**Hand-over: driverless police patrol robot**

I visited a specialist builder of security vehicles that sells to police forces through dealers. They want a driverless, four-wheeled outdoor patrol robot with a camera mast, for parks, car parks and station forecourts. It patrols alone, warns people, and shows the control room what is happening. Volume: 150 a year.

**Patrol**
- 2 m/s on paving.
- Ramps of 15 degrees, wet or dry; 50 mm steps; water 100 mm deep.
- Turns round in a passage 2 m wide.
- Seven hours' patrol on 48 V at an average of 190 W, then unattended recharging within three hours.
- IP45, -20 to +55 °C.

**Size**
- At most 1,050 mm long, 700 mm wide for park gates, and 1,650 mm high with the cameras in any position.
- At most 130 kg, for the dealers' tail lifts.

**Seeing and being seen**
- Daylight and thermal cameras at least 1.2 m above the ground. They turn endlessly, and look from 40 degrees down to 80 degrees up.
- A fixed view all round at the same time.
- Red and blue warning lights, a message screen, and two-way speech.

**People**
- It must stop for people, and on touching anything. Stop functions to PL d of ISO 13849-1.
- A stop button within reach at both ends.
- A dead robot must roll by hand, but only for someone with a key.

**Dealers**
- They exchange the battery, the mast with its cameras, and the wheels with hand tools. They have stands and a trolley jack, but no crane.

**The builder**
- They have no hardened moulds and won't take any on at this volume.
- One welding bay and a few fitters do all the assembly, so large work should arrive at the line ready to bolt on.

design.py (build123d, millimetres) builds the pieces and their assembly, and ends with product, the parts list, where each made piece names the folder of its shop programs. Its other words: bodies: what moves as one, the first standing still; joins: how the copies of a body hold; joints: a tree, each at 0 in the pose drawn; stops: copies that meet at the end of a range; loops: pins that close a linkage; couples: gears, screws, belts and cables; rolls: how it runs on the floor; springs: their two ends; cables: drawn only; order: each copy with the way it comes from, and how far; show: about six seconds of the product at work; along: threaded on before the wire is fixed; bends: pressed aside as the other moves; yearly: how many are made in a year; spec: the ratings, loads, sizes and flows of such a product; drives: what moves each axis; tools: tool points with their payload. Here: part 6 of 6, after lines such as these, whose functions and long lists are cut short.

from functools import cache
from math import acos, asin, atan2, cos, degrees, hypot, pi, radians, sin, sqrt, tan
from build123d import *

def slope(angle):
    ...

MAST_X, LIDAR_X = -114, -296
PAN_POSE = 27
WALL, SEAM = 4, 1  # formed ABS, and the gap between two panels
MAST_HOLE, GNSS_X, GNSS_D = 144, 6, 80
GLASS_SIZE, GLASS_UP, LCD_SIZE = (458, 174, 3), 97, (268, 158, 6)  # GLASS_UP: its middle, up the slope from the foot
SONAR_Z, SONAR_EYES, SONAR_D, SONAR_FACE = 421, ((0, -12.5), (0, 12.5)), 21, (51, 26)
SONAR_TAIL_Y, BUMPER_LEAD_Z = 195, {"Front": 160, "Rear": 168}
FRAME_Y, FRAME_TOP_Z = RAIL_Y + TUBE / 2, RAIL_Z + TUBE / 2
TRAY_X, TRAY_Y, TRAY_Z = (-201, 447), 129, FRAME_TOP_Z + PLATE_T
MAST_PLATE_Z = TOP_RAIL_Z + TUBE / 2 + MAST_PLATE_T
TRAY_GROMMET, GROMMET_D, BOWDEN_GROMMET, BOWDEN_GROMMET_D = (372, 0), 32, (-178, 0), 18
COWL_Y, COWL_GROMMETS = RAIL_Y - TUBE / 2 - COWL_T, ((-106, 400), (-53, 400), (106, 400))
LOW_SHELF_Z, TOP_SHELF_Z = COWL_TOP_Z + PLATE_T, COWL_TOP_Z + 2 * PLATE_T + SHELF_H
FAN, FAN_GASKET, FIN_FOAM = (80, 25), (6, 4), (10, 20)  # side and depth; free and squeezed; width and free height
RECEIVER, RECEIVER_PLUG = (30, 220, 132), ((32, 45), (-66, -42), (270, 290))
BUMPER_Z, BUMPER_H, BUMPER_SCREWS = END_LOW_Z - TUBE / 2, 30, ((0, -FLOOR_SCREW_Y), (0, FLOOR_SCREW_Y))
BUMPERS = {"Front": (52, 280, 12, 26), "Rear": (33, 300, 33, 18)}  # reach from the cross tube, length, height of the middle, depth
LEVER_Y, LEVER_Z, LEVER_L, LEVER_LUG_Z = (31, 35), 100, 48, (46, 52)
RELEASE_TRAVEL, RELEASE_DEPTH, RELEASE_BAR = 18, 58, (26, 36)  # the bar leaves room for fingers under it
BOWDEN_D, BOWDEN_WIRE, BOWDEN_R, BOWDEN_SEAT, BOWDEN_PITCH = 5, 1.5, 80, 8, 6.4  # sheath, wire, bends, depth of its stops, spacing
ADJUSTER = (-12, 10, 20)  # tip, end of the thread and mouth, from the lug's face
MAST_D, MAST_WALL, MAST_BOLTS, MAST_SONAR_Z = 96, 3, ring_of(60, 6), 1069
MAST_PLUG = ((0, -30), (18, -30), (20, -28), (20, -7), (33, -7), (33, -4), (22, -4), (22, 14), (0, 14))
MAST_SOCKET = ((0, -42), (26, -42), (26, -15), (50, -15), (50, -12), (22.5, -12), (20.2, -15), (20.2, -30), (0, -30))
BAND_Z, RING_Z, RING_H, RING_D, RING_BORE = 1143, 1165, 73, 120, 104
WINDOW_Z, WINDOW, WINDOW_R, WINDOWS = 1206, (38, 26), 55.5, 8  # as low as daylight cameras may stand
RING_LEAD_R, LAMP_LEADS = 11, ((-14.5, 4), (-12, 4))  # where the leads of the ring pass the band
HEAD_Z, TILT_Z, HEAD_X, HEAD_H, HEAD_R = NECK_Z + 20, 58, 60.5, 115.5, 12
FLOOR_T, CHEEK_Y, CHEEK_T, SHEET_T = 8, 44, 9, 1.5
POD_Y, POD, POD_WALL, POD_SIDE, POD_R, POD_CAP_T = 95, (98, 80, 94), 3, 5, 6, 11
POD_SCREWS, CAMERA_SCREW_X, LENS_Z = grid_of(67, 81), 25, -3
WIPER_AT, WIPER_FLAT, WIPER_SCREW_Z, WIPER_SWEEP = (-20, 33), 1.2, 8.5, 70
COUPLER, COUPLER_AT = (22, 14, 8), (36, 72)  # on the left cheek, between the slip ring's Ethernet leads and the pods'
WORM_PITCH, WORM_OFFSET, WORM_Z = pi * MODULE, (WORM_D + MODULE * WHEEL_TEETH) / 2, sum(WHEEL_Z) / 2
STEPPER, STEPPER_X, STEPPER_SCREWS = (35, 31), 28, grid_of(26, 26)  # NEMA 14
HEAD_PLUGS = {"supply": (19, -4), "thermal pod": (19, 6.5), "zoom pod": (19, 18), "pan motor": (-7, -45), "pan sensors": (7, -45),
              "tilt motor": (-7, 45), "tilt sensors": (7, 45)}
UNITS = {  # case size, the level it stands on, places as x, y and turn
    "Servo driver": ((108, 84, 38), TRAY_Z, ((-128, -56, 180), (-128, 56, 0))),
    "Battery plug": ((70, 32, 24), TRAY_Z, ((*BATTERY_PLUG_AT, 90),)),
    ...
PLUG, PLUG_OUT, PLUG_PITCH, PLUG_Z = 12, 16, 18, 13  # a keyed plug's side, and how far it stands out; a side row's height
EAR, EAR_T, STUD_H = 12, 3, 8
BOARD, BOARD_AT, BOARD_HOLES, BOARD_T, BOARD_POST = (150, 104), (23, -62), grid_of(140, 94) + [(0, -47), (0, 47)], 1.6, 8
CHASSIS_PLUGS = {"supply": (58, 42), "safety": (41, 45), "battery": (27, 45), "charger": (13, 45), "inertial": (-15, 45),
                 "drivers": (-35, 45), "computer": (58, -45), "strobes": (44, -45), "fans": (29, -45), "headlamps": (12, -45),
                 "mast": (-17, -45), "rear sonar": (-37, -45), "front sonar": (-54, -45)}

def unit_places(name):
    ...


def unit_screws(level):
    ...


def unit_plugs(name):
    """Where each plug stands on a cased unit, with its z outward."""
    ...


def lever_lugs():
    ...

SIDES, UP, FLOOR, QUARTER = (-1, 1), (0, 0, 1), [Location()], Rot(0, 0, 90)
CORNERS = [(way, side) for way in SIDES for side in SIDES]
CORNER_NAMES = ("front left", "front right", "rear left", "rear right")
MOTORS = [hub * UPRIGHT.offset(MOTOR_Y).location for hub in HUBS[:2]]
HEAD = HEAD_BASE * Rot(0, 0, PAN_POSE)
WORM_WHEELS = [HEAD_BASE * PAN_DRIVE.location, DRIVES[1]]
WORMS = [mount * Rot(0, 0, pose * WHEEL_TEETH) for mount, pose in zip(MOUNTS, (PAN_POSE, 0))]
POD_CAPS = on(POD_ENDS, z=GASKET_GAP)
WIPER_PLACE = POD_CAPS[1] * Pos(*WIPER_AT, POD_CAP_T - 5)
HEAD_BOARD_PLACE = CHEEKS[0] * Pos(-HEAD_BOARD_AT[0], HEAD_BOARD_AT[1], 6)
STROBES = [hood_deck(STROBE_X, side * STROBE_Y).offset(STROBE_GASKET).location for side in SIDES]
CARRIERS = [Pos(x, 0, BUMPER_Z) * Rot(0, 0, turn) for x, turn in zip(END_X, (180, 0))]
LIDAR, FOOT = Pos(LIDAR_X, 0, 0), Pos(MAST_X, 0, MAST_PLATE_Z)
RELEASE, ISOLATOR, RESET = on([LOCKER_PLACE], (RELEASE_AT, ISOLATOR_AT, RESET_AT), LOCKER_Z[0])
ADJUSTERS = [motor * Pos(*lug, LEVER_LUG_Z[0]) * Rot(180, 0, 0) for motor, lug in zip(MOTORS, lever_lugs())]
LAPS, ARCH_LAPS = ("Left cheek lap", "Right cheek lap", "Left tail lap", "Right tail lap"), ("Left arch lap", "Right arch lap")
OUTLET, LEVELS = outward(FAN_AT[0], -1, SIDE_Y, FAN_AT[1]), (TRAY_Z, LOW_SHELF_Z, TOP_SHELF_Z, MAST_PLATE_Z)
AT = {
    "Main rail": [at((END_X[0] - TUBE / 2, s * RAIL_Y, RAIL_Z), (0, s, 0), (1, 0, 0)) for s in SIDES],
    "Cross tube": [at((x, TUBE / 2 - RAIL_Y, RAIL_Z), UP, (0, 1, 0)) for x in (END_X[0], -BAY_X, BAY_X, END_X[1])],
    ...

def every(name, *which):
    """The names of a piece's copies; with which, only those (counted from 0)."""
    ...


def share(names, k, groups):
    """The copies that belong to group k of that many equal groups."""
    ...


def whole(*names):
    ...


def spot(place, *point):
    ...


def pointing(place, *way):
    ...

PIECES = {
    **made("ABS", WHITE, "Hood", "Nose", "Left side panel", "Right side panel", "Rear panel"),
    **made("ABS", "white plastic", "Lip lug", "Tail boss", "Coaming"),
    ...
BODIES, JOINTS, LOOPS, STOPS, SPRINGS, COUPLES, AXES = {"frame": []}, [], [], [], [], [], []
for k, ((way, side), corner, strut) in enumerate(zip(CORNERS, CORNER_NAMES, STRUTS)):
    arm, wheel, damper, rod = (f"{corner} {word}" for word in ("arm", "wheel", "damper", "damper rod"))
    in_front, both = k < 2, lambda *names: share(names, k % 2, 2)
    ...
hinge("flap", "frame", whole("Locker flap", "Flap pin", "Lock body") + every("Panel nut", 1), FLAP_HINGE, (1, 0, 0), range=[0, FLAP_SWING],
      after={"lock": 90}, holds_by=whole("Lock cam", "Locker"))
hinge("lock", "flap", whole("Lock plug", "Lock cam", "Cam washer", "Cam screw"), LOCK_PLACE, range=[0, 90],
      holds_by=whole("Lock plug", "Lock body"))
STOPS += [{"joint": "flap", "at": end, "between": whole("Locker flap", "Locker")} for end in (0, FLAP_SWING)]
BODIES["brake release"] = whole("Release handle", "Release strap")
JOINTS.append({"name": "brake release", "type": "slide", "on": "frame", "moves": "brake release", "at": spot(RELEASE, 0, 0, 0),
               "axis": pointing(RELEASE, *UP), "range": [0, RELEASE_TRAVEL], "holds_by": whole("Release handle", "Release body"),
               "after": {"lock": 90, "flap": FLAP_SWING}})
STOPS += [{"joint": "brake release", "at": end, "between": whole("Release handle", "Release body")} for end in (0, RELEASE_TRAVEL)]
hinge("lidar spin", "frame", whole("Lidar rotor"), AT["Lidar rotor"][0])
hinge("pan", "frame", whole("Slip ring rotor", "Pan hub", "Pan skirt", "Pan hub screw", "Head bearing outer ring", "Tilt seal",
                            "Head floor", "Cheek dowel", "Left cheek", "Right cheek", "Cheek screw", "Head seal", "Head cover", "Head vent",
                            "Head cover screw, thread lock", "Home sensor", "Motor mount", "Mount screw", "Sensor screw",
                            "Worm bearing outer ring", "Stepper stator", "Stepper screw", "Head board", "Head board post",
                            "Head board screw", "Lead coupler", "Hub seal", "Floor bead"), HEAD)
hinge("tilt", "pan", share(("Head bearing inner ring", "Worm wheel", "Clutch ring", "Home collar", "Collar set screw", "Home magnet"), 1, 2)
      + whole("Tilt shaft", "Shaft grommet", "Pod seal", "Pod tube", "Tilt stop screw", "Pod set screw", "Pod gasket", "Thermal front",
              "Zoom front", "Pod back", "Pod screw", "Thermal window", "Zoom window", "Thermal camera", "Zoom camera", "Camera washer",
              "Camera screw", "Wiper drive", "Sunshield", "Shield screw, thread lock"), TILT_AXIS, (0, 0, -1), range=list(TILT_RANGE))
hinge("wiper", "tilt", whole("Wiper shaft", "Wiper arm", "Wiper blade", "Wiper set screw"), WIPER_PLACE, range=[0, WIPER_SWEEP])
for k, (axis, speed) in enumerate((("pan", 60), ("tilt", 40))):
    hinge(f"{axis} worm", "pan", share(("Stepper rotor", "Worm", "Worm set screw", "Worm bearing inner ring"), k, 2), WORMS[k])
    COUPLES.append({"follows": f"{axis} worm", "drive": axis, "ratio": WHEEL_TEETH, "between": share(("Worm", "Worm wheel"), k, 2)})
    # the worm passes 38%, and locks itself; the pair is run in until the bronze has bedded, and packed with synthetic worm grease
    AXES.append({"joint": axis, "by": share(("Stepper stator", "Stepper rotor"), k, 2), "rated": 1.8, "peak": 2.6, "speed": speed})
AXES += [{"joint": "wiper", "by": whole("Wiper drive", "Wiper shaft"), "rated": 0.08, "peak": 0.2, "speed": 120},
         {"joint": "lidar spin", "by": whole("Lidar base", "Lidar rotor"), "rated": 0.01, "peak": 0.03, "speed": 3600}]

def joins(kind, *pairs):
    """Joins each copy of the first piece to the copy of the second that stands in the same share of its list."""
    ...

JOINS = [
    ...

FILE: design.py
    # solvent cement on ABS, elastic sealant or adhesive tape elsewhere
    *joins("glue", ("Lip lug", "Nose"), ("Tail boss", "Rear panel"), ("Glass tape", "Nose"), ("Display glass", "Glass tape"),
           ("Display", "Display glass"), ("Lamp strip", "Nose"), ("Headlamp", "Lamp strip"), ("Microphone", "Nose"),
           ("Dock sensor", "Nose"), ("Antenna cover", "Hood"), ("Wing seal", "Hood"), ("Tail seal", "Rear panel"),
           ("Pedestal foam", "Lidar pedestal"), ("Collar foam", "Mast collar"), ("Pan skirt", "Pan hub"), ("Head vent", "Head cover"),
           ("Lead coupler", "Left cheek"), ("Ring window", "Camera ring"), ("Front bumper", "Front bumper carrier"),
           ("Rear bumper", "Rear bumper carrier"), ("Slip ring case", "Pan spindle"), ("Home magnet", "Home collar"),
           ("Head seal", "Head floor"), ("Lip seal", "Nose"), ("Zoom window", "Zoom front"), ("Thermal window", "Thermal front"),
           ("Wiper drive", "Zoom front"), ("Wiper blade", "Wiper arm"), ("Mast ultrasonic sensor", "Mast tube"),
           ("Wheel trim", "Wheel cover"), ("Centre cap", "Wheel cover"), ("Spoke plate", "Wheel cover"), ("Coaming", "Nose"),
           ("Locker", "Rear panel"), ("Locker plate", "Locker"), ("Fan gasket", "Air duct"), ("Tray bead", "Tray"),
           ("Floor bead", "Head floor"), *zip(LAPS + ARCH_LAPS, ("Left side panel", "Right side panel") * 3),
           *((f"{lap} foam", lap) for lap in LAPS)),
    *([foam, "Shelf-2", "glue"] for foam in every("Fin foam")),
    *([foam, f"Main rail-{k % 2 + 1}", "glue"] for k, foam in enumerate(every("Corner foam"))),
    *([sensor, "Nose-1" if k < 4 else "Rear panel-1", "glue"] for k, sensor in enumerate(every("Ultrasonic sensor"))),
    *([lamp, f"Ring window-{2 * k + 2}", "glue"] for k, lamp in enumerate(every("Ring lamp"))),
]


# ================================================================ order of assembly
def put(names, way=UP, travel=60):
    return [{"put": list(names), "from": [round(v, 5) for v in way], "travel": travel}]


def fit(name, *which, way=UP, travel=40):
    """Steps that bring copies in along their own z, or along another way of their own."""
    by_way = {}
    for k in which or range(len(AT[name])):
        by_way.setdefault(tuple(pointing(AT[name][k], *way)), []).append(f"{name}-{k + 1}")
    return [step for direction, names in by_way.items() for step in put(names, direction, travel)]


def aside(name, steps, way=UP, travel=100):
    """A group that is built on the bench and then brought in."""
    first, *rest = steps
    return [{"group": name, "steps": [{"put": first["put"]} if "put" in first else first, *rest]}, *put([f"@{name}"], way, travel)]


def nth(name, k, groups):
    return range(k * len(AT[name]) // groups, (k + 1) * len(AT[name]) // groups)


DOWN, BACK, FORWARD = (0, 0, -1), (1, 0, 0), (-1, 0, 0)


def corner_steps(k):
    """An arm with its bearings, axle and drive, then its strut."""
    way, side = CORNERS[k]
    out, inward, here = (0, side, 0), (0, -side, 0), lambda name, groups=4: nth(name, k if groups == 4 else k % 2, groups)
    bearings = [[f"Wheel bearing {ring} ring-{n + 1}" for ring in ("outer", "inner")] for n in here("Wheel bearing outer ring")]
    unit = (put(every("Bearing housing", k)) + put(bearings[0], out, 90) + put(every("Bearing spacer", k), out, 70) + put(bearings[1], out)
            + put(every("Bore circlip", k), out) + put(every("Axle seal", k), out)
            + put(every("Drive axle" if k < 2 else "Rear axle", k % 2), out, 130) + put(every("Axle circlip", k), inward)
            + (fit("Drive key", k, way=BACK, travel=10) if k < 2 else []))
    arm = (put(every("Arm tube", k)) + put(every("Arm plate", k), out) + put(every("Arm ear", k), inward)
           + fit("Pivot bush", *here("Pivot bush")) + aside(f"bearing unit {k + 1}", unit, out))
    if k < 2:
        drive = (put(share(("Reducer case", "Reducer output", "Reducer input"), k, 2))
                 + put(share(("Servo stator", "Servo rotor", "Brake lever"), k, 2))
                 + fit("Servo screw", *here("Servo screw", 2), travel=150)
                 + aside(f"adjuster {k + 1}", put(every("Cable adjuster", k)) + fit("Adjuster nut", k, way=DOWN, travel=20), DOWN, 20))
        arm += aside(f"drive {k + 1}", drive, inward)
    else:
        arm += put(every("End cap", k % 2), inward)
    arm += fit("Housing screw", *here("Housing screw"), travel=110)
    arm += (put(share(("Damper body", "Damper rod", "Damper spring", "Damper bump stop"), k, 4), UP, 80)
            + fit("Lower strut bolt", k, travel=80) + fit("Lower strut nut", k, travel=15))
    return (aside(f"corner {k + 1}", arm, DOWN, 300) + fit("Pivot bolt", k, travel=120) + fit("Pivot nut", k, travel=18)
            + fit("Upper strut bolt", k, travel=80) + fit("Upper strut nut", k, travel=16))


def worm_drive_steps(k, way):
    motor = share(("Stepper stator", "Stepper rotor"), k, 2)
    bearing = share(("Worm bearing outer ring", "Worm bearing inner ring"), k, 2)
    steps = (put(every("Motor mount", k)) + put(bearing, pointing(WORMS[k], 0, 0, 1)) + put(motor, pointing(WORMS[k], 0, 0, 1))
             + fit("Stepper screw", *nth("Stepper screw", k, 2)) + fit("Worm", k, way=DOWN) + fit("Worm set screw", k, travel=10))
    return aside(f"worm drive {k + 1}", steps, way, 50) + fit("Mount screw", *nth("Mount screw", k, 2))


def wheel_steps(k):
    """On the pan spindle the collar goes first; on the tilt shaft, last."""
    way = pointing(WORM_WHEELS[k], 0, 0, 1 - 2 * k)
    collar = put(every("Home collar", k), way) + fit("Collar set screw", k, travel=12) + fit("Home magnet", k, travel=10)
    wheel = put(every("Clutch ring", k), way) + put(every("Worm wheel", k), way)
    return wheel + collar if k else collar + wheel


def head_bearing(k, way):
    return put([f"Head bearing {ring} ring-{k + 1}" for ring in ("outer", "inner")], way, 20)


LEFT, RIGHT = pointing(HEAD, 0, -1, 0), pointing(HEAD, 0, 1, 0)
FRAME_STEPS = ([{"put": every("Low cross tube", 1, 2)}] + put(every("Floor rail")) + put(every("Pivot lug")) + put(every("Bay post"))
               + put(whole("Bay end wall", "Bay side wall"), travel=180) + put(every("Main rail")) + put(every("Cross tube"))
               + put(every("End post"), DOWN) + put(every("Low cross tube", 0, 3), DOWN) + put(every("Strut stub"))
               + put(every("Strut clevis"), DOWN) + put(every("Sill"), DOWN)
               + aside("cowl", put(whole("Motor cowl")) + put(every("Cowl side"))) + put(every("Mast post")) + put(every("Top rail"))
               + fit("Rivet nut M5", travel=20) + fit("Rivet nut M6", travel=20) + fit("Cowl grommet"))


def unit_steps(level):
    """The cased units of one level, and their screws."""
    first = sum(len(unit_screws(z)) for z in LEVELS if z < level)
    return (put(whole(*(name for name in UNITS if UNITS[name][1] == level)), travel=80)
            + fit("Unit screw, patch lock", *range(first, first + len(unit_screws(level))), travel=80))


ELECTRICS_STEPS = (
    put(whole("Charge receiver"), FORWARD, 60) + fit("Receiver screw")
    + aside("tray", put(whole("Tray")) + put(whole("Grommet", "Bowden grommet")) + unit_steps(TRAY_Z) + fit("Board post")
            + fit("Chassis board") + fit("Board screw"), UP, 300)
    + fit("Tray screw") + [{"put": whole("Tray bead"), "in_place": "poured"}] + fit("Corner foam") + fit("Hood post")
    + aside("battery", put(whole("Belly plate")) + put(whole("Battery")) + fit("Belly screw", 4, 5, 6, 7), DOWN, 240)
    + fit("Belly screw", 0, 1, 2, 3)
    + aside("low shelf", put(every("Shelf", 0)) + unit_steps(LOW_SHELF_Z), FORWARD, 200) + fit("Shelf post", travel=90)
    + aside("top shelf", put(every("Shelf", 1)) + unit_steps(TOP_SHELF_Z) + fit("Fin foam") + fit("Air duct", way=DOWN)
            + fit("Duct screw, patch lock", travel=60) + fit("Fan gasket"), UP, 200) + fit("Shelf screw")
    + aside("mast plate", put(whole("Mast plate")) + fit("Mast socket", way=DOWN) + fit("Socket screw") + fit("Mast dowel", 0)
            + unit_steps(MAST_PLATE_Z)) + fit("Mast plate screw") + fit("Hood buffer") + fit("Collar buffer"))


def lap_steps(k):
    """The lap strips of a side panel, with their inserts and foam."""
    out, inward = (0, SIDES[k], 0), (0, -SIDES[k], 0)
    return [step for n, arch in ((k, put(whole(ARCH_LAPS[k]), FORWARD)), (k + 2, [])) for step in aside(
        LAPS[n].lower(), put(whole(LAPS[n])) + fit("Lap insert", n) + arch + put(whole(f"{LAPS[n]} foam"), out), inward)]


# the lock's cam goes on through the locker's open back
LOCKER_STEPS = (
    put(whole("Locker")) + fit("Locker flap") + fit("Flap pin") + put(whole("Lock body", "Lock plug"), BACK) + fit("Panel nut", 1)
    + fit("Lock cam", way=DOWN) + fit("Cam washer") + fit("Cam screw")
    + aside("locker plate", put(whole("Locker plate")) + fit("Isolator switch", travel=80) + fit("Reset button")
            + put(whole("Release body", "Release handle", "Release strap"), BACK, 90) + fit("Switch nut", 0, 1, travel=60) + fit("Panel nut", 0), FORWARD))
SHELL_STEPS = (
    aside("left side panel", put(whole("Left side panel")) + lap_steps(0) + fit("Fan", 0, way=DOWN)
          + fit("Vent screw, patch lock", *range(4)), (0, -1, 0), 150)
    + aside("right side panel", put(whole("Right side panel")) + lap_steps(1), (0, 1, 0), 150)
    + fit("Panel screw, patch lock", *range(12), travel=100)
    + aside("nose", put(whole("Nose")) + aside("left lug", put(every("Lip lug", 0)) + fit("Lip insert", 0))
            + aside("right lug", put(every("Lip lug", 1)) + fit("Lip insert", 1)) + fit("Lip seal", travel=140) + fit("Glass tape")
            + aside("display", put(whole("Display glass")) + fit("Display", way=DOWN), pointing(AT["Display"][0], 0, 0, 1))
            + fit("Lamp strip") + fit("Headlamp", way=DOWN) + fit("Ultrasonic sensor", 0, 1, 2, 3) + fit("Dock sensor", way=DOWN)
            + fit("Microphone") + fit("Deck button", travel=50) + fit("Deck button nut"), FORWARD, 300)
    + fit("Panel screw, patch lock", *range(12, 16), travel=100)
    + aside("tail", put(whole("Rear panel")) + put(whole("Tail boss"), BACK) + fit("Tail insert") + fit("Tail seal")
            + fit("Ultrasonic sensor", 4, 5, 6, 7) + fit("Emergency stop button", travel=80) + fit("Switch nut", 2, travel=60)
            + aside("locker", LOCKER_STEPS, FORWARD) + fit("Locker screw, patch lock", travel=60) + fit("Fan", 1, way=DOWN)
            + fit("Fan filter") + fit("Filter screw, patch lock") + fit("Speaker", way=DOWN) + fit("Vent screw, patch lock", *range(4, 12)),
            BACK, 120)
    + fit("Panel screw, patch lock", *range(16, 20), travel=100) + fit("Lap screw, patch lock")
    + [step for k, end in enumerate(BUMPERS) for step in aside(
        f"{end.lower()} bumper", put(whole(f"{end} bumper carrier")) + fit("Jack pad", 2 * k, 2 * k + 1) + fit(f"{end} bumper", way=BACK),
        DOWN)] + fit("Bumper screw")
    # a gauge on the lidar's posts centres the coaming while its cement sets
    + fit("Lidar post") + aside("coaming", put(whole("Coaming")) + fit("Coaming insert"))
    + aside("lidar", put(whole("Lidar plate")) + put(whole("Lidar base", "Lidar window", "Lidar lid", "Lidar rotor")) + fit("Lidar screw"))
    + fit("Lidar plate screw", travel=200)
    + aside("pedestal", put(whole("Lidar pedestal")) + fit("Lidar seal") + fit("Pedestal foam", way=DOWN), UP, 200) + fit("Pedestal screw")
    + fit("Cap post") + fit("Lidar cap") + fit("Cap screw")
    + aside("hood", put(whole("Hood")) + fit("Antenna cover", way=DOWN) + fit("Wing seal")
            + [step for k, lens in enumerate(("Red", "Blue"))
               for step in put(share(("Strobe gasket", "Strobe base"), k, 2) + whole(f"{lens} strobe lens"), pointing(STROBES[k], *UP))]
            + fit("Lens screw") + fit("Strobe screw"), UP, 420) + fit("Lip screw") + fit("Tail screw"))
WHEEL_STEPS = (
    fit("Hub key", way=BACK, travel=10) + fit("Hub") + fit("Axle lock nut")
    + [step for k in (0, 1) for step in aside(f"front wheel {k + 1}", put(every("Tyre", k)) + fit("Rim half", 2 * k, 2 * k + 1, travel=60)
                                              + fit("Front cover post", *nth("Front cover post", k, 2), travel=60)
                                              + fit("Rim nut", *nth("Rim nut", k, 2), travel=60), (0, SIDES[k], 0))]
    + [step for k in (0, 1) for step in put(share(("Omni frame", "Omni roller"), k, 2), (0, SIDES[k], 0), 100)]
    + fit("Wheel bolt, thread lock", travel=80) + fit("Rear cover post") + fit("Wheel cover") + fit("Wheel trim") + fit("Centre cap")
    + fit("Spoke plate") + fit("Cover screw"))
POD_STEPS = (
    put(every("Pod seal", 0), LEFT, 15) + put(every("Pod seal", 1), RIGHT, 15)
    + [step for k, way in enumerate((LEFT, RIGHT)) for step in aside(f"pod {k + 1}", put(every("Pod tube", k)) + fit("Tilt stop screw", k), way)]
    + fit("Pod set screw", travel=50)
    + put(whole("Thermal camera", "Zoom camera"), pointing(HEAD, 1, 0, 0), 110) + fit("Camera washer", travel=12)
    + fit("Camera screw", travel=12) + fit("Pod gasket")
    + aside("thermal front", put(whole("Thermal front")) + fit("Thermal window", way=DOWN), pointing(HEAD, -1, 0, 0))
    + aside("zoom front", put(whole("Zoom front")) + fit("Zoom window") + put(whole("Wiper drive", "Wiper shaft"), pointing(HEAD, 1, 0, 0))
            + aside("wiper arm", put(whole("Wiper arm")) + fit("Wiper blade", way=DOWN), pointing(WIPER_PLACE, *UP))
            + fit("Wiper set screw", travel=8), pointing(HEAD, -1, 0, 0))
    + fit("Pod back") + fit("Pod screw") + fit("Sunshield", way=(0, 1, 0)) + fit("Shield screw, thread lock"))
HEAD_STEPS = (
    put(whole("Pan hub")) + fit("Pan skirt", way=DOWN) + head_bearing(0, DOWN) + head_bearing(1, UP) + fit("Hub seal") + fit("Head floor")
    + fit("Pan hub screw") + fit("Cheek dowel") + fit("Home sensor", 0) + fit("Sensor screw", 0)
    + aside("neck", put(whole("Neck")) + fit("Ring seal", 1, way=DOWN) + fit("Pan seal") + fit("Pan spindle", way=DOWN, travel=80)
            + fit("Spindle screw"), DOWN)
    + wheel_steps(0) + put(whole("Slip ring case", "Slip ring rotor")) + worm_drive_steps(0, LEFT)
    + [{"put": whole("Floor bead"), "in_place": "poured"}]
    + aside("tilt unit", put(whole("Right cheek")) + head_bearing(3, LEFT) + fit("Tilt seal", 1) + fit("Home sensor", 1)
            + fit("Sensor screw", 1) + aside("tilt shaft", put(whole("Tilt shaft")) + wheel_steps(1)
                                             + put(whole("Shaft grommet"), travel=12), LEFT) + worm_drive_steps(1, UP), RIGHT, 150)
    + aside("left cheek", put(whole("Left cheek")) + head_bearing(2, RIGHT) + fit("Tilt seal", 0) + fit("Head board post")
            + fit("Head board") + fit("Head board screw") + fit("Lead coupler"), LEFT) + fit("Cheek screw")
    + fit("Head seal", travel=130) + fit("Head cover", travel=130) + fit("Head cover screw, thread lock") + fit("Head vent") + POD_STEPS
    + aside("ring", put(whole("Camera ring")) + fit("Ring window") + fit("Ring lamp", way=DOWN, travel=20), DOWN)
    + aside("ring cameras", put(whole("Ring band")) + fit("Ring dowel") + fit("Ring seal", 0) + fit("Mast grommet")
            + fit("Camera carrier") + fit("Carrier screw", travel=60) + fit("Ring camera") + fit("Ring camera screw"), DOWN) + fit("Tie screw", travel=100))
# mast and head are built and wired on the bench, and go on or come off as one; with the mast off, the hood lifts away
MAST_STEPS = (
    put(whole("Mast flange")) + fit("Mast tube") + fit("Mast top") + fit("Mast dowel", 1)
    + aside("collar", put(whole("Mast collar")) + fit("Collar insert") + fit("Collar seal") + fit("Collar foam", way=DOWN), UP, 620)
    + fit("Mast ultrasonic sensor") + aside("head", HEAD_STEPS) + fit("Band set screw") + fit("Mast plug", way=DOWN) + fit("Plug screw"))
COLLAR_RAISED = {copy: [0, 0, 330] for copy in whole("Mast collar", "Collar insert", "Collar seal", "Collar foam")}
ORDER = (FRAME_STEPS + [step for k in range(4) for step in corner_steps(k)] + ELECTRICS_STEPS + SHELL_STEPS + WHEEL_STEPS
         + aside("mast", MAST_STEPS) + [{**step, "aside": COLLAR_RAISED} for step in fit("Mast bolt")] + fit("Mast collar screw"))

# ================================================================ cables
# 48 V, 40 A     battery -> its plug -> main fuse -> isolator -> contactor -> two servo drivers (30 A peak each), all in 6 mm2; the minus
#                leads meet in the fuse box. The precharger fills the drivers before the contactor closes, and each driver's chopper has a
#                braking resistor. Ahead of the contactor, each on a fuse: both converters, and the charge receiver (12 A, 2.5 mm2).
# 24 V, 6 A      converter -> fuse box -> navigation computer (2 A), safety controller (1.5 A), and mast -> slip ring -> head board (1 A),
#                which makes its own 12 V for the pods.
# 12 V, 12 A     converter -> fuse box -> chassis board (4 A), video recorder, router, Ethernet switch, lidar and display
#                (0.8 A, on a 2 A fuse): 8.3 A in all.
# 5 V and 3.3 V  made on the boards: ultrasonic and dock sensors and inertial unit; encoders and home switches of the head.
# Wheel motors   each on its servo driver: one cable for phases and brake (the driver's brake output), one for the encoder.
#                With the power off, the T-handle in the tail's locker frees both brakes through two lined, sealed Bowden cables.
# Stop circuit   emergency stop and deck button (two channels each), both safety edges (8k2) and the T-handle's switch go to the safety
#                controller. Its relays cut the drivers' safe torque off and brake supply, so that the spring brakes close, then the
#                contactor's coil (watched by the mirror contact), and the rail of the pan, tilt and wiper motors. After a stop button,
#                the T-handle or a broken limit it starts again only on the reset button in the locker.
# Speed limits   a passive tap on each driver's encoder socket gives the safety controller speed and direction of both wheels. It trips
#                over 0.3 m/s ahead and 0.2 m/s astern, which the edges can take up, and allows 2 m/s ahead only while the computer
#                (lidar, on the "field" lead) and the chassis board (ultrasonic sensors) both report the way clear. A pressed edge stops
#                the robot; from standstill it may then leave at 0.1 m/s, and either wheel that turns toward that edge trips it.
# Pan and tilt   each stepper on a DRV8825 of the head board (JST PH, 4 pins), with its encoder and home switch on the sensor plug
#                (JST ZH, 6 pins), so that the two can't be swapped;
#                the wiper on a bridge, with its two end switches, on the zoom pod's plug.
# Chassis board  switches strobes, headlamps, ring lamps and fans, reads the nine ultrasonic sensors and the dock sensor, and joins
#                drivers, battery, charge receiver, inertial unit and safety controller to the CAN bus; the right driver ends it.
# Recorder       the four ring cameras, with their supply.
RED, DARK, GREY, ORANGE, YELLOW, GREEN, NETWORK = (f"{colour} rubber" for colour in "red black grey orange yellow green blue".split())
BEND = 3.5  # radius in diameters
to = dict


def waypoints(route, goal=None):
    """A route names bodies and points; to(x=...) moves on from the last point, and "x" moves on until it is level with the goal."""
    body, points = "frame", []
    for step in route:
        if isinstance(step, str) and step in BODIES:
            body = step
            continue
        if isinstance(step, str):
            step = {step: getattr(goal, step.upper())}
        points.append((body, Vector([step.get(axis, v) for axis, v in zip("xyz", points[-1][1])] if isinstance(step, dict) else step)))
    return points


def cable(d, finish, start, end, *way, place=Location(), radius=None):
    """Two routes, each from a terminal, and the way from the first to the second; the corners are rounded."""
    tail = waypoints(end)[::-1]
    bodies, p = zip(*waypoints([*start, *way], tail[0][1]), *tail)
    legs = [b - a for a, b in zip(p, p[1:])]
    ways = [leg.normalized() for leg in legs]
    reach = [0] + [(radius or BEND * d) * slope(u.get_angle(v) / 2) for u, v in zip(ways, ways[1:])] + [0]
    room = [min(1, (leg.length - 0.2) / max(a + b, 0.1)) for leg, a, b in zip(legs, reach, reach[1:])]
    through = []
    for k, heading in enumerate(ways):
        for n, sense in ((k, 1), (k + 1, -1)):
            point = p[n] + heading * sense * reach[n] * min(room[max(n - 1, 0):n + 1])
            through.append([bodies[n], spot(place, *point), pointing(place, *heading)])
    return {"d": d, "finish": finish, "through": through}


def head_cable(*lead):
    return cable(*lead, place=HEAD)


def port(name, lead, k=0):
    """The end of a plug on a cased unit."""
    return [spot(unit_places(name)[k] * unit_plugs(name)[lead], 0, 0, PLUG_OUT)]


def stud(name, end, x=0, y=0):
    """The top of a stud, or a lug that leaves it toward x or y."""
    length, _, height = UNITS[name][0]
    return [spot(unit_places(name)[0], end * length * 0.3 + 4 * x, 4 * y, height + (STUD_H / 2 if x or y else STUD_H))]


def plug(name, aside=0):
    return [spot(AT["Chassis board"][0], CHASSIS_PLUGS[name][0] + aside, CHASSIS_PLUGS[name][1], BOARD_T)]


def head_plug(name, aside=0):
    return ["pan", spot(HEAD.inverse() * HEAD_BOARD_PLACE, HEAD_PLUGS[name][0] + aside, HEAD_PLUGS[name][1], BOARD_T)]


def back_of(name, k, depth, *route, x=0, y=0):
    """A route from the back of a part that sits in a panel."""
    return [spot(AT[name][k], x, y, -depth), *route]


def sonar(k, up):
    """The back of the upper or the lower eye."""
    return back_of("Ultrasonic sensor", k, 18, y=up * SONAR_EYES[1][1] * round(pointing(AT["Ultrasonic sensor"][k], 0, 1, 0)[2]))


def ring_lamp(k, side, y):
    return [spot(AT["Ring lamp"][k], 5 * side, y, -depth) for depth in (5, 10)]


def mast_pin(name, *route, half=MAST_SOCKET[0]):
    """A route from the back of the mast's socket, or of its plug."""
    i, j = MAST_PINS[name]
    return [spot(FOOT, RING_LEAD_R * i, RING_LEAD_R * j, half[1]), *route]


def motor_loop(k, lead):
    """It follows the arm, and ends before the cowl's grommet."""
    height, y = MOTOR_LEADS[lead]
    return [f"{CORNER_NAMES[k]} arm", spot(MOTORS[k], 0, -40, height), to(y=SIDES[k] * y), "frame", to(x=-320, z=GROMMET_Z)]


def bowden(k):
    """The sheath from stop to stop, and the wire in it from handle to lever: over the harness, down through the tray, and up again
    in a hanging loop that follows the arm."""
    y, arm, (x, _) = SIDES[k] * BOWDEN_PITCH / 2, f"{CORNER_NAMES[k]} arm", BOWDEN_GROMMET
    way = ("frame", to(x=316), (140, y, BOWDEN_Z[1]), to(x=x), to(z=FRAME_TOP_Z), arm, to(z=BOWDEN_Z[0]))
    return [cable(d, GREY, start, [*end, arm, to(z=BOWDEN_Z[0])], *way, radius=BOWDEN_R) for d, start, end in (
        (BOWDEN_D, [spot(RELEASE, y, 0, BOWDEN_SEAT - RELEASE_DEPTH)], [arm, spot(ADJUSTERS[k], 0, 0, ADJUSTER[2] - BOWDEN_SEAT)]),
        (BOWDEN_WIRE, ["brake release", spot(RELEASE, y, 0, -46)],
         [f"{CORNER_NAMES[k]} brake lever", spot(MOTORS[k], *lever_lugs()[k], LEVER_Z - 5)]))]


def receiver(y, z):
    return [(COWL_LANE_X, y, RECEIVER_PLUG[2][1]), to(z=z)]


def edge(end, *route):
    """From the back of a safety edge."""
    return [spot(CARRIERS[end == "Rear"], BUMPERS[end][0] + 3, 0, BUMPER_LEAD_Z[end] - BUMPER_Z), *route]


def speaker(k):
    return back_of("Speaker", k, 42, to(x=TRAY_GROMMET[0]), to(y=TRAY_GROMMET[1] + 6 * SIDES[k]))


def pod_loop(side, x, y, turn):
    """From a camera along the tilt shaft's bore, out of its slot, and over in a free loop."""
    return ["tilt", (x, side * CAMERA_Y[side > 0], TILT_Z), to(y=y), to(z=TILT_Z + 18), "pan", to(x=turn, z=LOOP_Z)]


def coupler(x, up):
    return ["pan", (COUPLER_AT[0] + x, COUPLER[2] / 2 - CHEEK_Y, COUPLER_AT[1] + up * COUPLER[1] / 2)]


MAST_PINS = {"camera 1": (1, 0), "camera 2": (0, 1), "camera 3": (-1, 0), "camera 4": (0, -1), "Ethernet": (0, 0), "supply": (1, 1),
             "motors": (1, -1), "CAN": (-1, 1), "sonar": (-1, -1)}
MOTOR_LEADS, GROMMET_Z, COWL_LANE_X = {"motor": (95, 112), "encoder": (128, 102)}, COWL_GROMMETS[0][1], -371
SLIP_RING_Z, ROTOR_TOP, STEPPER_FACE, CAMERA_Y, LOOP_Z = HEAD_Z + 13, 37, STEPPER[0] / 2, (POD_Y - 20, POD_Y - 25), 108
BOWDEN_Z = (160, 516)  # the foot of the loop, and the run over the harness
LAMP_PADS = ((RED, -9.5), (DARK, -12))
CABLES = [
    # 48 V
    cable(5, RED, port("Battery plug", "plus"), stud("Main fuse", -1), to(z=432), to(y=8), "x", "y"),
    cable(5, RED, stud("Main fuse", 1), back_of("Isolator switch", 0, 46, y=-6), to(z=482), to(x=288), "y", "z"),
    cable(5, RED, back_of("Isolator switch", 0, 46, y=6), stud("Contactor", 1), to(x=308), to(z=484), "y", "x"),
    cable(5, RED, stud("Contactor", 1, x=1), port("Fuse box", "plus"), "x", to(z=476), "y"),
    cable(5, DARK, port("Battery plug", "minus"), port("Fuse box", "minus"), to(z=420), "y", to(z=456), "x"),
    cable(5, RED, stud("Contactor", -1), port("Servo driver", "plus"), to(z=448), "x", "y"),
    cable(5, RED, stud("Contactor", -1, x=-1), port("Servo driver", "plus", 1), "x", to(y=128), to(z=460), "y"),
    cable(5, DARK, port("Fuse box", "left minus"), port("Servo driver", "minus"), to(z=432), "x", "y"),
    cable(5, DARK, port("Fuse box", "right minus"), port("Servo driver", "minus", 1), to(z=440), "x", "y"),
    cable(2.5, RED, stud("Contactor", 1, y=-1), port("Precharger", "line"), to(y=52), to(x=48), "y", "x"),
    cable(2.5, RED, stud("Contactor", -1, y=-1), port("Precharger", "load"), to(y=56), to(x=68), to(z=440), "x", to(z=416), "y"),
    cable(7, ORANGE, receiver(-59, GROMMET_Z + 3), port("Fuse box", "charger"), to(x=-186), to(z=500), to(y=-102), "x", "y"),
    cable(5, DARK, port("Fuse box", "to 24 V"), port("Converter 24 V", "in"), to(z=488), to(y=-116), to(x=-204), "z", "y"),
    cable(5, DARK, port("Fuse box", "to 12 V"), port("Converter 12 V", "in"), "z", to(x=196), to(y=-36), to(z=484), to(x=-224), "y", "z"),
    cable(5, ORANGE, port("Brake resistor", "left"), port("Servo driver", "resistor"), to(z=476), to(x=76), to(z=440), "y", "x"),
    cable(5, ORANGE, port("Brake resistor", "right"), port("Servo driver", "resistor", 1), to(z=432), to(y=84), to(x=-144), to(y=120),
          to(x=-192), "y", "x"),
    # 24 V and 12 V
    cable(5, DARK, port("Converter 24 V", "out"), port("Fuse box", "from 24 V"), to(x=-198), to(y=-152), to(z=492), "y", "x"),
    cable(5, DARK, port("Converter 12 V", "out"), port("Fuse box", "from 12 V"), to(x=40), "y", "x"),
    cable(3, DARK, port("Fuse box", "safety"), port("Safety controller", "supply"), to(z=424), to(y=-88), to(z=448), "x", "y"),
    cable(4, DARK, port("Fuse box", "computer"), port("Navigation computer", "supply"), to(z=428), to(x=68), to(z=476), to(y=-32),
          to(x=-104), "y", to(x=-232), "z"),
    cable(3, DARK, port("Fuse box", "head"), mast_pin("supply"), to(z=444), "x", to(y=36), to(z=540), "y"),
    cable(4, DARK, port("Fuse box", "board"), plug("supply"), to(z=436), to(y=-76), "x", "y"),
    cable(3, DARK, port("Fuse box", "recorder"), port("Video recorder", "supply"), to(z=472), to(x=-240), "z"),
    cable(3, DARK, port("Fuse box", "router"), port("Router", "supply"), to(z=574), "y", "x"),
    cable(3, DARK, port("Fuse box", "switch"), port("Ethernet switch", "supply"), to(z=440), to(x=44), "y", to(x=-232), to(z=580), "x"),
    cable(3, DARK, port("Fuse box", "lidar"), back_of("Lidar base", 0, 12, y=4), to(z=604), to(y=40), "x", "y"),
    cable(3, DARK, port("Fuse box", "display"), back_of("Display", 0, LCD_SIZE[2] + 7.5, x=65), to(z=420), to(y=52), "z", to(y=-82), "x"),
    # wheel motors, and the release of their brakes
    cable(7, ORANGE, motor_loop(0, "motor"), port("Servo driver", "motor"), "x", to(z=456), "y"),
    cable(7, ORANGE, motor_loop(1, "motor"), port("Servo driver", "motor", 1), "x", to(z=452), "y"),
    cable(5, GREEN, motor_loop(0, "encoder"), port("Servo driver", "encoder"), "x", to(z=452), "y"),
    cable(5, GREEN, motor_loop(1, "encoder"), port("Servo driver", "encoder", 1), "x", to(z=440), "y"),
    *bowden(0),
    *bowden(1),
    # stop circuit
    cable(4, YELLOW, port("Safety controller", "stop"), back_of("Emergency stop button", 0, 46), to(z=440), to(y=4), to(x=288), to(z=476),
          "y", "z"),
    cable(4, YELLOW, port("Safety controller", "deck button"), back_of("Deck button", 0, 34), to(z=440), to(y=-84), to(x=0), to(y=-124),
          to(z=580), "x", "y"),
    cable(2.5, YELLOW,
          edge("Front", to(x=-426), to(y=-120), to(z=190), to(x=COWL_LANE_X + 8), to(z=300), to(y=-46, z=340), to(z=GROMMET_Z - 4)),
          port("Safety controller", "front edge"), to(x=-188), to(y=-72), to(z=432), to(x=168), "y", "x"),
    cable(2.5, YELLOW, edge("Rear", to(x=441), to(z=306), to(x=TRAY_GROMMET[0] + 7, y=TRAY_GROMMET[1])),
          port("Safety controller", "rear edge"), to(z=432), to(y=-40), to(x=240), "y", "x"),
    cable(2.5, YELLOW, port("Safety controller", "release"), back_of("Release body", 0, 40, y=-11), to(z=426), "x", to(y=-20), to(z=410),
          "y"),
    cable(3, YELLOW, port("Safety controller", "left driver"), port("Servo driver", "safe"), to(z=448), "y", "x"),
    cable(3, YELLOW, port("Safety controller", "right driver"), port("Servo driver", "safe", 1), to(z=436), "y", "x"),
    cable(2.5, YELLOW, port("Safety controller", "precharger"), port("Precharger", "safety"), to(z=432), to(x=240), "y", "x"),
    cable(2.5, YELLOW, port("Precharger", "coil"), port("Contactor", "coil"), to(z=452), to(y=144), "z"),
    cable(2.5, YELLOW, port("Contactor", "mirror"), port("Safety controller", "mirror"), to(y=144), "x", to(z=440), "y"),
    cable(2.5, YELLOW, port("Safety controller", "head"), mast_pin("motors"), to(z=440), to(y=-32), to(x=124), "y", "x"),
    cable(3, YELLOW, port("Safety controller", "board"), plug("safety"), to(z=432), to(x=164), to(y=-40), "x", "y"),
    cable(2.5, YELLOW, port("Safety controller", "reset"), back_of("Reset button", 0, 34), "z", "y"),
    cable(2.5, YELLOW, port("Safety controller", "field"), port("Navigation computer", "field"), to(z=436), to(x=268), to(z=468), "y",
          to(x=-244), "z"),
    cable(4, GREEN, port("Safety controller", "left encoder"), port("Servo driver", "encoder tap"), to(z=432), to(y=-92), to(z=462), "x",
          "y"),
    cable(4, GREEN, port("Safety controller", "right encoder"), port("Servo driver", "encoder tap", 1), to(z=432), "x", to(y=34), to(z=458),
          "y"),
    # CAN
    cable(2.5, GREY, plug("battery"), port("Battery plug", "CAN"), to(z=412), "x", "y"),
    cable(2.5, GREY, receiver(-48, GROMMET_Z + 6), plug("charger"), to(x=-180), to(z=424), "x", to(z=406), "y"),
    cable(2.5, GREY, plug("inertial"), port("Inertial unit", "board"), to(z=408), to(x=-28), "y", "x"),
    cable(2.5, GREY, plug("drivers"), port("Servo driver", "CAN in"), to(z=404), to(y=-36), to(z=456), "x", "y"),
    cable(2.5, GREY, port("Servo driver", "CAN out"), port("Servo driver", "CAN in", 1), to(z=444), to(y=-12), to(z=424), to(x=-96), "y",
          "x"),

    cable(2.5, GREY, plug("computer"), port("Navigation computer", "board"), to(z=424), to(y=-44), to(x=-196), "y", "z"),
    cable(2.5, GREY, port("Navigation computer", "mast"), mast_pin("CAN"), to(x=-216), to(y=36), to(z=568), "x", "y"),
    # lamps and fans
    cable(3, DARK, plug("headlamps"), back_of("Headlamp", 0, 20, x=16), "z", to(y=-168), to(x=-384), "y"),
    cable(3, DARK, back_of("Headlamp", 0, 20, x=-26), back_of("Headlamp", 1, 20, x=26), to(x=-384), "y"),
    cable(3, DARK, plug("strobes"), back_of("Strobe base", 0, 0, y=-2.5), to(z=444), to(y=-80), "x", "y"),
    cable(3, DARK, back_of("Strobe base", 0, 0, y=2.5), back_of("Strobe base", 1, 0), to(z=624), "y"),
    cable(2.5, DARK, plug("fans", -2.5), back_of("Fan", 0, 18, x=FAN[0] / 2, y=-22), "z", "y"),
    cable(2.5, DARK, plug("fans", 2.5), back_of("Fan", 1, FAN[1], x=37, y=-22), to(z=404), to(y=-40), "z", to(x=284), "y"),
    # ultrasonic and dock sensors, in chains
    cable(2.5, GREY, plug("front sonar"), sonar(1, 1), to(z=396), to(y=-168), "x", "z"),
    cable(2.5, GREY, sonar(1, -1), sonar(0, -1), "y"),
    cable(2.5, GREY, sonar(0, 1), back_of("Dock sensor", 0, WALL + 8, x=10), to(x=-416), to(z=412), "y", "z"),
    cable(2.5, GREY, back_of("Dock sensor", 0, WALL + 8, x=-10), sonar(2, 1), to(x=-412), to(z=412), "y", "z"),
    cable(2.5, GREY, sonar(2, -1), sonar(3, -1), "x"),
    cable(2.5, GREY, plug("rear sonar"), sonar(5, 1), "z", to(y=-200), "x"),
    cable(2.5, GREY, sonar(5, -1), sonar(4, 1), to(y=-200), to(x=408), to(y=-176), "z", "y"),
    cable(2.5, GREY, sonar(4, -1), sonar(6, -1), to(x=426), to(z=392), "y", "z"),
    cable(2.5, GREY, sonar(6, 1), sonar(7, 1), to(x=408), to(y=176), "x"),
    cable(4, GREY, plug("mast"), mast_pin("sonar"), to(z=452), to(y=-40), "x", "y"),
    # data and sound
    cable(4.5, NETWORK, port("Ethernet switch", "lidar"), back_of("Lidar base", 0, 12, y=-3), to(z=592), "y", "x"),
    cable(4.5, NETWORK, port("Ethernet switch", "mast"), mast_pin("Ethernet"), to(z=592), to(y=40), "x", to(z=556), "y"),
    cable(4.5, NETWORK, port("Ethernet switch", "computer"), port("Navigation computer", "Ethernet"), to(z=580), to(x=-216), "z", "y"),
    cable(4.5, NETWORK, port("Ethernet switch", "recorder"), port("Video recorder", "Ethernet"), to(z=600), "y", to(x=-240), "z"),
    cable(4.5, NETWORK, port("Ethernet switch", "router"), port("Router", "Ethernet"), to(z=588), to(x=-364), to(y=-20), "x", "y"),
    cable(2.5, NETWORK, port("Video recorder", "camera 1"), mast_pin("camera 1"), "x", "y"),
    cable(2.5, NETWORK, port("Video recorder", "camera 2"), mast_pin("camera 2"), to(x=-244), to(z=564), to(y=32), "x", "y"),
    cable(2.5, NETWORK, port("Video recorder", "camera 3"), mast_pin("camera 3"), to(x=-240), to(y=20), "x", "y"),
    cable(2.5, NETWORK, port("Video recorder", "camera 4"), mast_pin("camera 4"), to(x=-236), to(y=-48), "x", "y"),
    cable(4.5, DARK, port("Navigation computer", "display"), back_of("Display", 0, LCD_SIZE[2] + 7.5, x=-65), to(x=-234), to(z=496),
          to(y=88), "z", "x"),
    cable(3, DARK, port("Navigation computer", "microphone"), back_of("Microphone", 0, 20), to(x=-216), to(z=580), "y", "x"),
    cable(2.5, DARK, port("Navigation computer", "antenna"), [(GNSS_X, -25, MAST_PLATE_Z + 7), to(y=-48)], to(x=-232), to(z=604), "y", "x"),
    cable(3, DARK, speaker(0), port("Navigation computer", "left speaker"), to(z=512), to(y=-72), to(x=-216), "z", "y"),
    cable(3, DARK, speaker(1), port("Navigation computer", "right speaker"), to(z=470), to(y=40), to(x=-244), "y", "z"),
    # in the mast and the camera ring
    *(cable(d, colour, mast_pin(name, to(z=700), half=MAST_PLUG[-1]), [(MAST_X + x, y, SLIP_RING_Z), to(z=BAND_Z - 113)])
      for name, d, colour, x, y in (("Ethernet", 4.2, NETWORK, -1, -1.8), ("supply", 2.4, DARK, 2, 2.2), ("motors", 2.4, YELLOW, 2.8, -0.8),
                                    ("CAN", 2.4, GREY, -1.2, 2.6))),
    *(cable(2.5, NETWORK, mast_pin(f"camera {k + 1}", half=MAST_PLUG[-1]), back_of("Ring camera", k, 0), "z") for k in range(4)),
    cable(4, GREY, mast_pin("sonar", half=MAST_PLUG[-1]), back_of("Mast ultrasonic sensor", 0, 18, y=-RING_LEAD_R), "z"),
    *(cable(1.4, colour, [(MAST_X - MAST_D / 2 + 18, 12.5, MAST_SONAR_Z + y + 11), to(x=MAST_X - 34 - y), to(z=BAND_Z - 43),
                          to(x=MAST_X + lead[0], y=lead[1], z=BAND_Z - 3), to(z=WINDOW_Z - 35 - y), to(x=MAST_X - 47 - y)], ring_lamp(1, 1, y))
      for (colour, y), lead in zip(LAMP_PADS, LAMP_LEADS)),
    *(cable(1.4, colour, ring_lamp(k, -1, y), ring_lamp(k - 1, 1, y)) for k in (1, 0, 3) for colour, y in LAMP_PADS),
    # in the head: the slip ring's own leads, motors and sensors
    head_cable(2.4, DARK, ["pan", (-1.3, 0, ROTOR_TOP), to(z=46)], head_plug("supply"), to(x=-20), to(z=74), "x", "z"),
    head_cable(2.4, NETWORK, ["pan", (1.3, 0, ROTOR_TOP), to(z=46)], coupler(0, -1), "x", to(z=66), to(y=-18), to(z=48), "y"),
    head_cable(2.4, DARK, head_plug("pan motor"), ["pan", (48, STEPPER_FACE - WORM_OFFSET, 18)], to(y=6), to(z=36), "x", "z"),
    head_cable(1.6, GREY, head_plug("pan sensors", -2), ["pan", (55, STEPPER_FACE - WORM_OFFSET, 18)], to(y=4), to(z=38), "x", "z"),
    head_cable(1.6, GREY, head_plug("pan sensors", 2), ["pan", (-4, 18, 18)], "y", to(z=30), to(x=-14), "z"),
    head_cable(2.4, DARK, head_plug("tilt motor"), ["pan", (-36, CHEEK_Y - WORM_Z - STEPPER_FACE, 96), to(y=-6)], to(y=-22)),
    head_cable(1.6, GREY, head_plug("tilt sensors", 2), ["pan", (-54, CHEEK_Y - WORM_Z - STEPPER_FACE, 96), to(y=-6)], to(y=-22)),
    head_cable(1.6, GREY, head_plug("tilt sensors", -2), ["pan", (-4, 34, 39)], to(y=-18), "z", "y"),
    # each pod's supply and Ethernet, and the wiper
    head_cable(2.6, DARK, pod_loop(-1, -1.7, -10, 16), head_plug("thermal pod"), to(x=-20), "z", "x"),
    head_cable(2.6, DARK, pod_loop(1, -1.7, -5, 16), head_plug("zoom pod"), to(x=-20), "z", "x"),
    head_cable(3.2, NETWORK, pod_loop(-1, 1.7, -15, -16), coupler(-6, 1), "x", "y"),
    head_cable(3.2, NETWORK, pod_loop(1, 1.7, 0, -16), coupler(6, 1), "x", "y"),
    head_cable(1.4, GREY, ["tilt", (10, POD_Y + 20, TILT_Z + LENS_Z + 25)], ["tilt", (-22, POD_Y - WIPER_AT[0], TILT_Z + WIPER_AT[1])], "z"),
]

product = {
    "name": "Police patrol robot",
    "yearly": 150,
    "pieces": PIECES,
    "bodies": BODIES,
    "joins": JOINS,
    "joints": JOINTS,
    "stops": STOPS,
    "loops": LOOPS,
    "couples": COUPLES,
    "springs": SPRINGS,
    "bends": [share(("Damper bump stop", "Damper body"), k, 4) for k in range(4)],
    "drives": AXES,
    "tools": [{"on": "Zoom front-1", "at": spot(POD_CAPS[1], 0, LENS_Z, POD_CAP_T), "payload_kg": 0}],  # it carries only its own cameras
    "rolls": {"along": [-1, 0, 0], "wheels": [[f"{corner} wheel", *share(["Tyre" if k < 2 else "Omni roller"], k % 2, 2)]
                                              for k, corner in enumerate(CORNER_NAMES)]},
    "cables": CABLES,
    "order": ORDER,
    "show": [{"move": {"roll": 700, "lidar spin": 1080, "pan": -PAN_POSE}, "seconds": 2},
             {"move": {"pan": -110, "tilt": 40, "wiper": WIPER_SWEEP, "lidar spin": 1800}, "seconds": 1.5}, {"light": True, "seconds": 0.5},
             {"move": {"pan": 70, "tilt": -30, "wiper": 0, "lidar spin": 2700}, "seconds": 1.5},
             {"move": {"roll": 1300, "pan": 0, "tilt": 0, "lidar spin": 3600}, "seconds": 1.5}],
    # Battery, ring, head and the room above the tray are sealed; the running gear is wet, and drains
    "spec": {"size": [950, 630, 1375], "grams": 110000, "volts": 48, "watts": 190, "run_hours": 7, "ip": 45, "celsius": [-20, 55],
             "use": "vehicle, outdoor"},
}
